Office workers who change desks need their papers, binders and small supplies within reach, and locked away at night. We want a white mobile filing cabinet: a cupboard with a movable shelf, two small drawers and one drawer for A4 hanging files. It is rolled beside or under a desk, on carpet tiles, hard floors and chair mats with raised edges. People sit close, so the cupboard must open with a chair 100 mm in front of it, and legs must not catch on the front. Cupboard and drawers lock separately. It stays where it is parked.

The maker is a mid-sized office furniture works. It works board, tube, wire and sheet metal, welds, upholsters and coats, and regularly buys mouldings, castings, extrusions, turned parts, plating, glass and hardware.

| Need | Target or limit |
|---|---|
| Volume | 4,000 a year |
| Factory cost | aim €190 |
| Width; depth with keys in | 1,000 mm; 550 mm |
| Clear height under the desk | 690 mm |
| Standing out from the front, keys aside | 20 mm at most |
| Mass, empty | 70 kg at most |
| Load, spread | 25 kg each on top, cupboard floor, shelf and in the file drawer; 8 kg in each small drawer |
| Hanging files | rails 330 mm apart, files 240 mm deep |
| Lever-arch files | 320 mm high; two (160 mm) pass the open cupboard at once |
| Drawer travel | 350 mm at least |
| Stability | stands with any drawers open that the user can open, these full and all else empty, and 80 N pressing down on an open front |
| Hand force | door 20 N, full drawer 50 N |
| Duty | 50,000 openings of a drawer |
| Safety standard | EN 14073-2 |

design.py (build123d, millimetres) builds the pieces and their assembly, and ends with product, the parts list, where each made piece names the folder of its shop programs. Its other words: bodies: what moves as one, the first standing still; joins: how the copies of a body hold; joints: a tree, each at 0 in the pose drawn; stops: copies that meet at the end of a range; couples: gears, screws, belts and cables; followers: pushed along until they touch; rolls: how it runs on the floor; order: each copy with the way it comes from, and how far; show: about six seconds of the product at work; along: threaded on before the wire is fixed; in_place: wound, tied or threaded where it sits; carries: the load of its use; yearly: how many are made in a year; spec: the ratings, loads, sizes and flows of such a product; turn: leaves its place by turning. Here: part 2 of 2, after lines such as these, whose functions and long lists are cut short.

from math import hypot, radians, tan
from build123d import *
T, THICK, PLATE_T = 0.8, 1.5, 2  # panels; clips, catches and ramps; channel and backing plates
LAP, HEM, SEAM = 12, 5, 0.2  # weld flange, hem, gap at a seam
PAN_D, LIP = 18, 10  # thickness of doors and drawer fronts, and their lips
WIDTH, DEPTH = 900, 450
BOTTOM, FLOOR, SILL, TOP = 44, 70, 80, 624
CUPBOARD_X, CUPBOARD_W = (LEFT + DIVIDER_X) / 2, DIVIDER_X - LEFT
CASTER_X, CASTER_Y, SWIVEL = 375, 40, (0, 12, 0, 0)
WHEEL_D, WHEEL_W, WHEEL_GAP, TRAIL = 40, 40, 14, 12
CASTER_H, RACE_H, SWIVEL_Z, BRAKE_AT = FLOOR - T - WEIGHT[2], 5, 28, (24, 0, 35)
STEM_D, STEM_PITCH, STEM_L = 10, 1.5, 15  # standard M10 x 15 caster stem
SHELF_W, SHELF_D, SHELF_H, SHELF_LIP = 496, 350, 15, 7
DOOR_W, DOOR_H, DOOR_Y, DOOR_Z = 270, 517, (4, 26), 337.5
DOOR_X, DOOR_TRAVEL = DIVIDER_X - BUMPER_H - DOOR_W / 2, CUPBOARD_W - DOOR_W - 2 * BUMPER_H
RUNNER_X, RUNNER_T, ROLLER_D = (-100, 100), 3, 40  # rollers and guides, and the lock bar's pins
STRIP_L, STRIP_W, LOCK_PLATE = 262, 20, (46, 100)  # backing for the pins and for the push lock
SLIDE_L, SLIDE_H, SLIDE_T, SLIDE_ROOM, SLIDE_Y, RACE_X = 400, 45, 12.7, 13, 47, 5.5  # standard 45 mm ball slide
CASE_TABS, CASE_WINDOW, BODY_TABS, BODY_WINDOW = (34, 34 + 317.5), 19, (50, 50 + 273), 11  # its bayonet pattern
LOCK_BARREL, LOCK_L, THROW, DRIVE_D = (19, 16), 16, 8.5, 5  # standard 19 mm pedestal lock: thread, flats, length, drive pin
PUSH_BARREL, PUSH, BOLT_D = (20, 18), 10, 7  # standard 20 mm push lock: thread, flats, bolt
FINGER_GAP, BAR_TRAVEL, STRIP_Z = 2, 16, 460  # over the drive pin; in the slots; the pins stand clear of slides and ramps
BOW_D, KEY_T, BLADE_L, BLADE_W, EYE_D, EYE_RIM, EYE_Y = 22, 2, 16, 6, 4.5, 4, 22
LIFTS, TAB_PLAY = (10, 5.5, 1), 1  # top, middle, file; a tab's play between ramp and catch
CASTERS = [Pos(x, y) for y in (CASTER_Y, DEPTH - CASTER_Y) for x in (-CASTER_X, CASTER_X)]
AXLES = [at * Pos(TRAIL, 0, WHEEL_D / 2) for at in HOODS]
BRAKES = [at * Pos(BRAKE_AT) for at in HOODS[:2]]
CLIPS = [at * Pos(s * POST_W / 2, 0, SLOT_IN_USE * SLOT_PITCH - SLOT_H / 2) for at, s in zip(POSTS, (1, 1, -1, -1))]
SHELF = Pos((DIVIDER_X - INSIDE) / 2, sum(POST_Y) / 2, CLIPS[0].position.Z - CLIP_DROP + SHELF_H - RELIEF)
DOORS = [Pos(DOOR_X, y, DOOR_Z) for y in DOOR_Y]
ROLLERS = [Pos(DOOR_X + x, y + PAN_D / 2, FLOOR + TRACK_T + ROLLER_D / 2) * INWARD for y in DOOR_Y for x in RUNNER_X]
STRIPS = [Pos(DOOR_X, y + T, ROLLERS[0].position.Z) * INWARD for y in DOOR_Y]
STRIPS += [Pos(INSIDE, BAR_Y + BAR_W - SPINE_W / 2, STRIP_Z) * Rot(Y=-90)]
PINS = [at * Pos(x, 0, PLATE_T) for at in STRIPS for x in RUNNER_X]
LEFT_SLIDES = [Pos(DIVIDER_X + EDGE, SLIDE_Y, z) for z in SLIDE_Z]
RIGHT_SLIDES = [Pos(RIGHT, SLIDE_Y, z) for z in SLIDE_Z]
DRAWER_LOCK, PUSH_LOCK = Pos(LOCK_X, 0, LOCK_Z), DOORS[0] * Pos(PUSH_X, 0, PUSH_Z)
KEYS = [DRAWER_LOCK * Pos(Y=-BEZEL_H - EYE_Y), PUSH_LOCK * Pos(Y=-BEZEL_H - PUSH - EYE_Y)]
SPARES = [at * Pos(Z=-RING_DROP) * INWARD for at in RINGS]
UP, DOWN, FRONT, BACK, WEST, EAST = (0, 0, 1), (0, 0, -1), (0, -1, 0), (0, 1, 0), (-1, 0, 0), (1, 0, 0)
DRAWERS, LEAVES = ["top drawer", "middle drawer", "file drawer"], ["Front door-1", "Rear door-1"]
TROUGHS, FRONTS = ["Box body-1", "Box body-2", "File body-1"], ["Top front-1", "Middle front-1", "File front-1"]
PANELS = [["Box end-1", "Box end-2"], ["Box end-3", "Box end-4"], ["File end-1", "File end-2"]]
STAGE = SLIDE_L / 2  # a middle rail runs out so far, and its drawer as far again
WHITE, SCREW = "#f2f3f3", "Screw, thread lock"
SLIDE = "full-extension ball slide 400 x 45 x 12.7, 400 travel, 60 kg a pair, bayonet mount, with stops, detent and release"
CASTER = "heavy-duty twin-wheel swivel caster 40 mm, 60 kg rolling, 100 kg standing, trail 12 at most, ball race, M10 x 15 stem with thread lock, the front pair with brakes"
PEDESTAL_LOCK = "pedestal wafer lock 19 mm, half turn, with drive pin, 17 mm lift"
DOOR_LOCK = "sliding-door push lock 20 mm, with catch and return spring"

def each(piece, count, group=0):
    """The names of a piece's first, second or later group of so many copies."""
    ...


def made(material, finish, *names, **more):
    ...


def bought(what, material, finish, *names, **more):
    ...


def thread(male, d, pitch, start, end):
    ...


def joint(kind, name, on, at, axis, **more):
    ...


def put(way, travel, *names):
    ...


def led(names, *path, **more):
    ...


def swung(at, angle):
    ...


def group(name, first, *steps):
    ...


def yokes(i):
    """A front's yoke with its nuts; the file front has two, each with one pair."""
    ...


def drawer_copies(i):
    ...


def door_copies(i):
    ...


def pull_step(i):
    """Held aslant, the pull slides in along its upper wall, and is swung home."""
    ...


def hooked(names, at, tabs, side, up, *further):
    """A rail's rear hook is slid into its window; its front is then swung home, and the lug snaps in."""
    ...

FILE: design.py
def drawer_steps(i, lock=(), contents=()):
    """The drawer is built on the bench; its slides are hooked into the case, and it is run in."""
    n, screws = i + 1, each(SCREW, 4, i)
    return [*[group(yoke.lower(), yoke, put(FRONT, 20, *nuts)) for yoke, nuts in yokes(i).items()],
            group(f"front {n}", FRONTS[i], *[put(BACK, 20, "@" + yoke.lower()) for yoke in yokes(i)], pull_step(i), *lock),
            group(DRAWERS[i], TROUGHS[i], put(EAST, 10, f"Catch-{n}", f"Ramp-{n}"),
                  put(FRONT, 20, PANELS[i][0]), put(BACK, 20, PANELS[i][1]), put(BACK, 10, *each("Bumper", 2, i)),
                  put(FRONT, 30, f"@front {n}"), *[led(screws[k::2], (0, 25, 0), (x, 0, 0), (0, 0, 300)) for k, x in enumerate((20, -20))],
                  hooked([f"Left drawer rail-{n}"], LEFT_SLIDES[i], BODY_TABS, -1, -1),
                  hooked([f"Right drawer rail-{n}"], RIGHT_SLIDES[i], BODY_TABS, 1, -1), *contents),
            hooked([f"Left case rail-{n}", f"Middle rail-{n}"], LEFT_SLIDES[i], CASE_TABS, 1, 1, (0, -DEPTH, 0)),
            hooked([f"Right case rail-{n}", f"Middle rail-{n + 3}"], RIGHT_SLIDES[i], CASE_TABS, -1, 1, (0, -DEPTH, 0)),
            # The ramp's tail lifts the lock bar as the drawer runs in.
            led(["@" + DRAWERS[i]], (0, -DEPTH - 10, 0), aside={"Lock bar-1": (0, 0, LIFTS[i] + TAB_PLAY / 2)})]


def strip_group(i, way):
    return group(f"strip {i + 1}", f"Pin strip-{i + 1}", put(way, 20, *each("Pin", 2, i)))


def door_steps(i, plate=(), lock=(), aside=()):
    """The door is stood in its lane and swung upright; its guides are then pushed up from behind."""
    left, right = each("Bumper", 2, i + 3)
    return [strip_group(i, BACK),
            group(f"door {i + 1}", LEAVES[i],
                  led([f"@strip {i + 1}"], (12, 0, 0), (0, 20, 0), turn=swung(STRIPS[i] * Pos(-STRIP_L / 2, -STRIP_W / 2) * Rot(Y=90), 30)),
                  put(BACK, 20, f"Door stiffener-{i + 1}"), *plate,
                  put(BACK, 20, *each("Roller", 2, i)), put(BACK, 20, *each("Washer", 2, i)), led(each("E clip", 2, i), (-8, 0, 0), (0, 20, 0)),
                  pull_step(i + 3), put(WEST, 10, left), put(EAST, 10, right), *lock),
            led([f"@door {i + 1}"], (0, -1, 12), (0, -60, 0), turn=swung(Pos(0, DOOR_Y[i] + PAN_D / 2 - 1, FLOOR + 5), 5)),
            # With the doors slid apart, fingers reach each guide round the edge next to it; here the front door stays put
            *[led([guide], (0, 0, -15), (0, 5, 0), (-DOOR_X - x, 0, 0), (0, 45, 0), (-375, 0, 0), (0, -120, 0),
                  aside={name: (-100, 0, 0) for name in aside}) for guide, x in zip(each("Door guide", 2, i), RUNNER_X)]]


def drawn(i, travel):
    return {f"rail {i + 1}": travel / 2, f"rail {i + 4}": travel / 2, DRAWERS[i]: travel / 2}


# Spot welds, except: TIG at the header's ends, projection welds on the nuts
WELDS = {
    "Base-1": ["Front rail-1", "Left side-1", "Right side-1", "Divider-1", "Back-1", "Caster channel-1"],
    "Top-1": ["Left side-1", "Right side-1", "Divider-1", "Back-1", "Top stiffener-1", "Header-1"],
    "Header-1": ["Jamb-1", "Divider-1"],
    "Left side-1": ["Back-1", "Shelf upright A-1", "Jamb-1"],
    "Divider-1": ["Back-1", "Shelf upright A-2", "Shelf upright B-1", *each("Slide upright", 2)],
    "Right side-1": ["Back-1", *each("Slide upright", 2, 1), "Pin strip-3"],
    "Caster channel-1": each("Caster nut", 2),
    "Lock plate-1": ["Front door-1"],
    **{leaf: [f"Door stiffener-{n}", f"Pin strip-{n}"] for n, leaf in enumerate(LEAVES, 1)},
    **{trough: [f"Catch-{i + 1}", f"Ramp-{i + 1}", *PANELS[i]] for i, trough in enumerate(TROUGHS)},
    **{front: list(yokes(i)) for i, front in enumerate(FRONTS)}, **yokes(0), **yokes(1), **yokes(2),
}
STAKES = {pin: [strip] for i, strip in enumerate(each("Pin strip", 3)) for pin in each("Pin", 2, i)}
SNAPS = {
    "Base-1": each("Push rivet", 3), "Header-1": each("Push rivet", 3, 1),
    **{leaf: [f"Pull-{i + 4}", *each("Door guide", 2, i), *each("Bumper", 2, i + 3)] for i, leaf in enumerate(LEAVES)},
    **{front: [f"Pull-{i + 1}"] for i, front in enumerate(FRONTS)},
    **{back: each("Bumper", 2, i) for i, (_, back) in enumerate(PANELS)},
    **{trough: [f"Left drawer rail-{i + 1}", f"Right drawer rail-{i + 1}"] for i, trough in enumerate(TROUGHS)},
    # The rails snap into the front uprights, and are only hooked into the rear ones
    "Slide upright-1": each("Left case rail", 3), "Slide upright-3": each("Right case rail", 3),
}
RESTS = {  # the clips are hooked through their slots, and the file divider slides on its rails
    "Shelf clip-1": ["Shelf upright A-1"], "Shelf clip-2": ["Shelf upright A-2"], "Shelf clip-3": ["Jamb-1"],
    "Shelf clip-4": ["Shelf upright B-1"], "Pen tray-1": ["Box body-1"], "File divider-1": ["File body-1"],
}

product = {
    "name": "Mobile filing cabinet",
    "yearly": 4000,
    "pieces": {
        **made("steel DC01", WHITE + " paint", "Base", "Front rail", "Left side", "Right side", "Divider", "Back", "Top",
               "Top stiffener", "Header", "Caster channel", "Shelf upright A", "Shelf upright B", "Jamb", "Slide upright",
               "Shelf", "Front door", "Rear door", "Door stiffener", "Top front", "Middle front", "File front",
               "Box body", "File body", "Box end", "File end", "Catch", "Ramp", "File divider", "Pin strip", "Lock plate", "Yoke"),
        **made("mild steel S235", "black paint", "Counterweight"),
        **made("cold-heading steel C10C", "zinc steel", "Pin", set=True),  # it wears a cap while its panel is coated
        **made("steel DC01", "zinc steel", "Lock bar"),
        **made("steel DC01", "blackened steel", "Shelf clip"),
        **made("ABS", WHITE + " plastic", "Pull"),
        **made("ABS", "black plastic", "Pen tray"),
        **made("PVC", WHITE + " plastic", "Track"),
        **made("acetal (POM)", "white plastic", "Roller", "Door guide"),
        **bought(SLIDE, "steel", "zinc steel", "Left case rail", "Right case rail", "Middle rail",
                 "Left drawer rail", "Right drawer rail", grams=170),
        **bought(CASTER, "steel", "zinc steel", "Caster stem", threads=thread(True, STEM_D, STEM_PITCH, CASTER_H, CASTER_H + STEM_L)),
        **bought(CASTER, "PA6-GF30", "black plastic", "Caster hood", "Caster brake"),
        **bought(CASTER, "PA6", "#3c3e3d plastic", "Caster wheels"),
        **bought(PEDESTAL_LOCK, "zinc", "chrome", "Drawer lock", threads=thread(True, LOCK_BARREL[0], 1, 0, -LOCK_L)),
        **bought(PEDESTAL_LOCK, "zinc", "chrome", "Lock plug"),
        **bought("the lock's fixing nut M19x1", "steel", "zinc steel", "Drawer lock nut", threads=thread(False, LOCK_BARREL[0], 1, 0, 2.5)),
        **bought(DOOR_LOCK, "zinc", "chrome", "Push lock", threads=thread(True, PUSH_BARREL[0], 1, 0, -PAN_D)),
        **bought(DOOR_LOCK, "brass", "chrome", "Lock button"),
        **bought("the lock's fixing nut M20x1", "steel", "zinc steel", "Push lock nut", threads=thread(False, PUSH_BARREL[0], 1, 0, 4)),
        **bought("key, supplied with the lock", "brass", "nickel", "Key"),
        **bought("spare key with long grip", "brass", "nickel", "Long key", grams=10),
        **bought("split key ring 18 mm", "spring steel", "nickel", "Key ring"),
        **bought("push-in rubber bumper 11 x 2 for a 6.4 hole", "rubber", "light grey rubber", "Bumper"),

        **bought("split push-in rivet 4 mm, grip 2.3 to 2.7", "PA6", "white plastic", "Push rivet", flexible=True),
        # Once welded, the nuts are coated with their sheet, all but the thread
        **bought("flange weld nut ISO 21670 M5", "steel", "steel", "Weld nut", threads=thread(False, 5, 0.8, 0, 5)),

        **bought("flange weld nut ISO 21670 M10", "steel", "steel", "Caster nut", threads=thread(False, STEM_D, STEM_PITCH, 0, 12.5)),
        SCREW: {"bought": "ISO7045 M5x10"},
        "Washer": {"bought": "NYLON M5"},
        "E clip": {"bought": "DIN6799 4"},
    },
    "bodies": {
        "case": ["Base-1"], "shelf": ["Shelf-1"],
        "front door": door_copies(0) + ["Lock plate-1", "Push lock-1", "Push lock nut-1"], "rear door": door_copies(1),
        "top drawer": drawer_copies(0) + ["Drawer lock-1", "Drawer lock nut-1", "Pen tray-1"],
        "middle drawer": drawer_copies(1), "file drawer": drawer_copies(2) + ["File divider-1"],
        "drawer lock": ["Lock plug-1"], "lock bar": ["Lock bar-1"], "door lock": ["Lock button-1"],
        "spare 1": ["Long key-1"], "spare 2": ["Key-3"],
        **{f"{name} {n + 1}": [f"{piece}-{n + 1}"] for name, piece, count in (
            ("rail", "Middle rail", 6), ("roller", "Roller", 4), ("key", "Key", 2), ("ring", "Key ring", 2),
            ("swivel", "Caster hood", 4), ("wheel", "Caster wheels", 4), ("brake", "Caster brake", 2)) for n in range(count)},
    },
    "joins": [[a, b, kind] for kind, table in (("weld", WELDS), ("stake", STAKES), ("snap", SNAPS), ("rests", RESTS))
              for a in table for b in table[a]],
    "joints": [
        # This lift ends just before the shelf leaves its hooks; the clips hang in all but the two lowest slots, over 340 of height
        joint("slide", "shelf", "case", SHELF, UP, range=[0, 4], lifts_off=True),
        joint("slide", "front door", "case", DOORS[0], WEST, range=[0, DOOR_TRAVEL]),
        joint("slide", "rear door", "case", DOORS[1], WEST, range=[0, DOOR_TRAVEL]),
        *[joint("hinge", f"roller {n}", "front door" if n < 3 else "rear door", at, BACK) for n, at in enumerate(ROLLERS, 1)],
        # A drawer hangs on both its middle rails, runs out together with them, and comes off once they are released
        *[joint("slide", f"rail {n}", "case", at, FRONT, range=[0, STAGE]) for n, at in enumerate(LEFT_SLIDES, 1)],
        *[joint("slide", f"rail {n + 3}", "case", at, FRONT, range=[0, STAGE], after={f"rail {n}": STAGE})
          for n, at in enumerate(RIGHT_SLIDES, 1)],
        *[joint("slide", DRAWERS[n - 1], f"rail {n}", at, FRONT, range=[0, STAGE], after={f"rail {n}": STAGE, f"rail {n + 3}": STAGE})
          for n, at in enumerate(LEFT_SLIDES, 1)],
        # Turned with the drawers shut; the drive pin ends at dead centre, and the wafers hold only once the key is out
        joint("hinge", "drawer lock", "top drawer", DRAWER_LOCK, FRONT, range=[0, 180], holds_by=["Lock plug-1", "Drawer lock-1"]),
        joint("slide", "lock bar", "case", PINS[5], UP, range=[0, BAR_TRAVEL]),
        joint("turn-slide", "door lock", "front door", PUSH_LOCK, BACK, range={"slide": [0, PUSH], "turn": [0, 45]},
              after={"front door": DOOR_TRAVEL}, holds_by=["Lock button-1", "Push lock-1"]),
        joint("slide", "key 1", "drawer lock", KEYS[0], FRONT, range=[0, BLADE_L + 4], comes_out=True),
        joint("slide", "key 2", "door lock", KEYS[1], FRONT, range=[0, BLADE_L + 4], comes_out=True),
        *[joint("hinge", f"ring {n}", f"key {n}", at, WEST, slack=True) for n, at in enumerate(KEYS, 1)],
        *[joint("hinge", f"spare {n}", f"ring {n}", at, WEST, slack=True) for n, at in enumerate(SPARES, 1)],
        *[joint("hinge", f"swivel {n}", "case", at * Pos(Z=WHEEL_D), UP) for n, at in enumerate(CASTERS, 1)],
        *[joint("hinge", f"wheel {n}", f"swivel {n}", at, at.y_axis.direction) for n, at in enumerate(AXLES, 1)],
        *[joint("hinge", f"brake {n}", f"swivel {n}", at, at.y_axis.direction, range=[0, 20],
                holds_by=[f"Caster brake-{n}", f"Caster hood-{n}"]) for n, at in enumerate(BRAKES, 1)],
    ],
    "stops": [
        {"joint": "front door", "at": 0, "between": ["Bumper-8", "Divider-1"]},
        {"joint": "front door", "at": DOOR_TRAVEL, "between": ["Bumper-7", "Jamb-1"]},
        {"joint": "rear door", "at": 0, "between": ["Bumper-10", "Divider-1"]},
        {"joint": "rear door", "at": DOOR_TRAVEL, "between": ["Bumper-9", "Jamb-1"]},
        {"joint": "lock bar", "at": 0, "between": ["Lock bar-1", "Pin-6"]},
        {"joint": "shelf", "at": 0, "between": ["Shelf-1", "Shelf clip-1"]},
        *[{"joint": f"rail {n}", "at": 0, "between": [f"Bumper-{2 * n}", "Back-1"]} for n in (1, 2, 3)],
    ],
    "followers": [{"joint": "lock bar", "between": ["Lock bar-1", "Lock plug-1", *each("Ramp", 3)], "toward": -1}],
    "couples": [{"follows": f"roller {n}", "drive": "front door" if n < 3 else "rear door",
                 "between": [f"Roller-{n}", "Track-1"], "friction": True} for n in (1, 2, 3, 4)],
    "rolls": {"along": WEST, "wheels": [[f"wheel {n}", f"Caster wheels-{n}"] for n in (1, 2, 3, 4)]},  # and any other way
    "order": [
        # The case is welded and then coated; so are drawer bodies, fronts and doors, before their fittings go on.
        group("channel", "Caster channel-1", put(UP, 20, *each("Caster nut", 2))),
        group("left wall", "Left side-1", put(EAST, 20, "Jamb-1")),
        group("middle wall", "Divider-1", put(EAST, 20, *each("Slide upright", 2)), put(WEST, 20, "Shelf upright A-2", "Shelf upright B-1")),
        strip_group(2, WEST),
        group("right wall", "Right side-1", put(WEST, 20, "@strip 3"), put(WEST, 20, *each("Slide upright", 2, 1))),
        group("lid", "Top-1", put(DOWN, 20, "Top stiffener-1", "Header-1")),
        # Each seam is welded while it is open on both sides: the channel follows rail and divider, the corner upright follows the back.
        {"put": ["Base-1"]}, put(FRONT, 20, "Front rail-1"), put(UP, 20, "@middle wall"), put(DOWN, 40, "@channel"),
        put(WEST, 30, "@left wall"), put(EAST, 30, "@right wall"), put(BACK, 20, "Back-1"),
        led(["Shelf upright A-1"], (20, -20, 0), (0, 0, TOP)), put(UP, 40, "@lid"),
        # After coating: counterweight, casters, tracks and lock bar
        led(["Counterweight-1"], (0, -5, 0), (0, 0, -40)), *[led([screw], (0, 0, 30), (0, -DEPTH, 0)) for screw in each(SCREW, 4, 3)],
        *[put(DOWN, 20, f"Caster stem-{n}", f"Caster hood-{n}", f"Caster wheels-{n}", f"Caster brake-{n}") for n in (1, 2)],
        *[put(DOWN, 20, f"Caster stem-{n}", f"Caster hood-{n}", f"Caster wheels-{n}") for n in (3, 4)],
        led(["Track-2"], (0, 0, -15), (0, -60, 0)), put(DOWN, 20, *each("Push rivet", 3, 1)),
        led(["Track-1"], (0, 0, 15), (0, -60, 0)), put(UP, 20, *each("Push rivet", 3)),
        led(["Lock bar-1"], (-50, 0, 0), (0, -60, 0)), led(each("Washer", 2, 2), (-50, 0, 0), (0, -60, 0)),
        led(each("E clip", 2, 2), (0, 0, -8), (-50, 0, 0), (0, -60, 0)),
        # Drawers
        *drawer_steps(2, contents=[put(UP, 300, "File divider-1")]),
        *drawer_steps(1),
        # The lock's crank is threaded through its hole, and through the nut.
        *drawer_steps(0, lock=[led(["Drawer lock-1", "Lock plug-1"], (0, -LOCK_L - 0.1, 0), (0, 0, THROW / 2), (0, -25, 0)),
                               led(["Drawer lock nut-1"], (0, LOCK_L - T - PLATE_T + SEAM, 0), (0, 0, -THROW / 2), (0, 25, 0))],
                      contents=[led(["Pen tray-1"], (0, 30, 0), (0, 0, 150))]),
        # The clips are swung into their slots, and the shelf is tilted in past the uprights.
        *[led([f"Shelf clip-{n}"], at.y_axis.direction * -15, (CUPBOARD_X - at.position.X, 0, 0), (0, -DEPTH, 0),
              turn=swung(at * Pos(0, T / 2, 2.8), -90)) for n, at in enumerate(CLIPS, 1)],
        led(["Shelf-1"], (23.5, 0, 0), (0, 0, -30), (0, -DEPTH, 0), turn=swung(SHELF * Pos(-SHELF_W / 2 - 60, 0, 15) * Rot(Z=-90), 27)),
        # Doors and keys
        *door_steps(1),
        *door_steps(0, plate=[led(["Lock plate-1"], (-LIP, 0, 0), (0, 20, 0))],
                    lock=[put(FRONT, 30, "Push lock-1", "Lock button-1"), put(BACK, 30, "Push lock nut-1")],
                    aside=door_copies(1) + each("Roller", 2, 1)),
        put(FRONT, 25, *each("Key", 2)), {"put": each("Key ring", 2), "in_place": "opened"},
        {"put": ["Long key-1"], "along": "Key ring-1"}, {"put": ["Key-3"], "along": "Key ring-2"},
    ],
    "show": [
        {"move": {"roll": 100, "swivel 2": -SWIVEL[1]}, "seconds": 0.6},
        {"move": {"swivel 1": -90, "swivel 2": -90 - SWIVEL[1]}, "seconds": 0.3},
        {"move": {"brake 1": 20, "brake 2": 20}, "seconds": 0.2},
        *[{"move": drawn(i, travel), "seconds": 0.65} for i in (2, 1, 0) for travel in (SLIDE_L, 0)],
        {"move": {"front door": DOOR_TRAVEL}, "seconds": 0.8},
        {"move": {"drawer lock": 180, "ring 1": 180, "door lock.slide": PUSH}, "seconds": 0.7},
    ],
    "carries": [*[{"on": [name], "newtons": 250} for name in ("Shelf-1", "File body-1", "Base-1", "Top-1")],
                *[{"on": [name], "newtons": 80} for name in TROUGHS[:2]]],
    "spec": {"size": [WIDTH + 2 * T, None, TOP],
             "work": [{"drive": "drawer lock", "by": "finger", "out": "lock bar", "travel": 2 * THROW - FINGER_GAP, "newtons": 5}]},
}
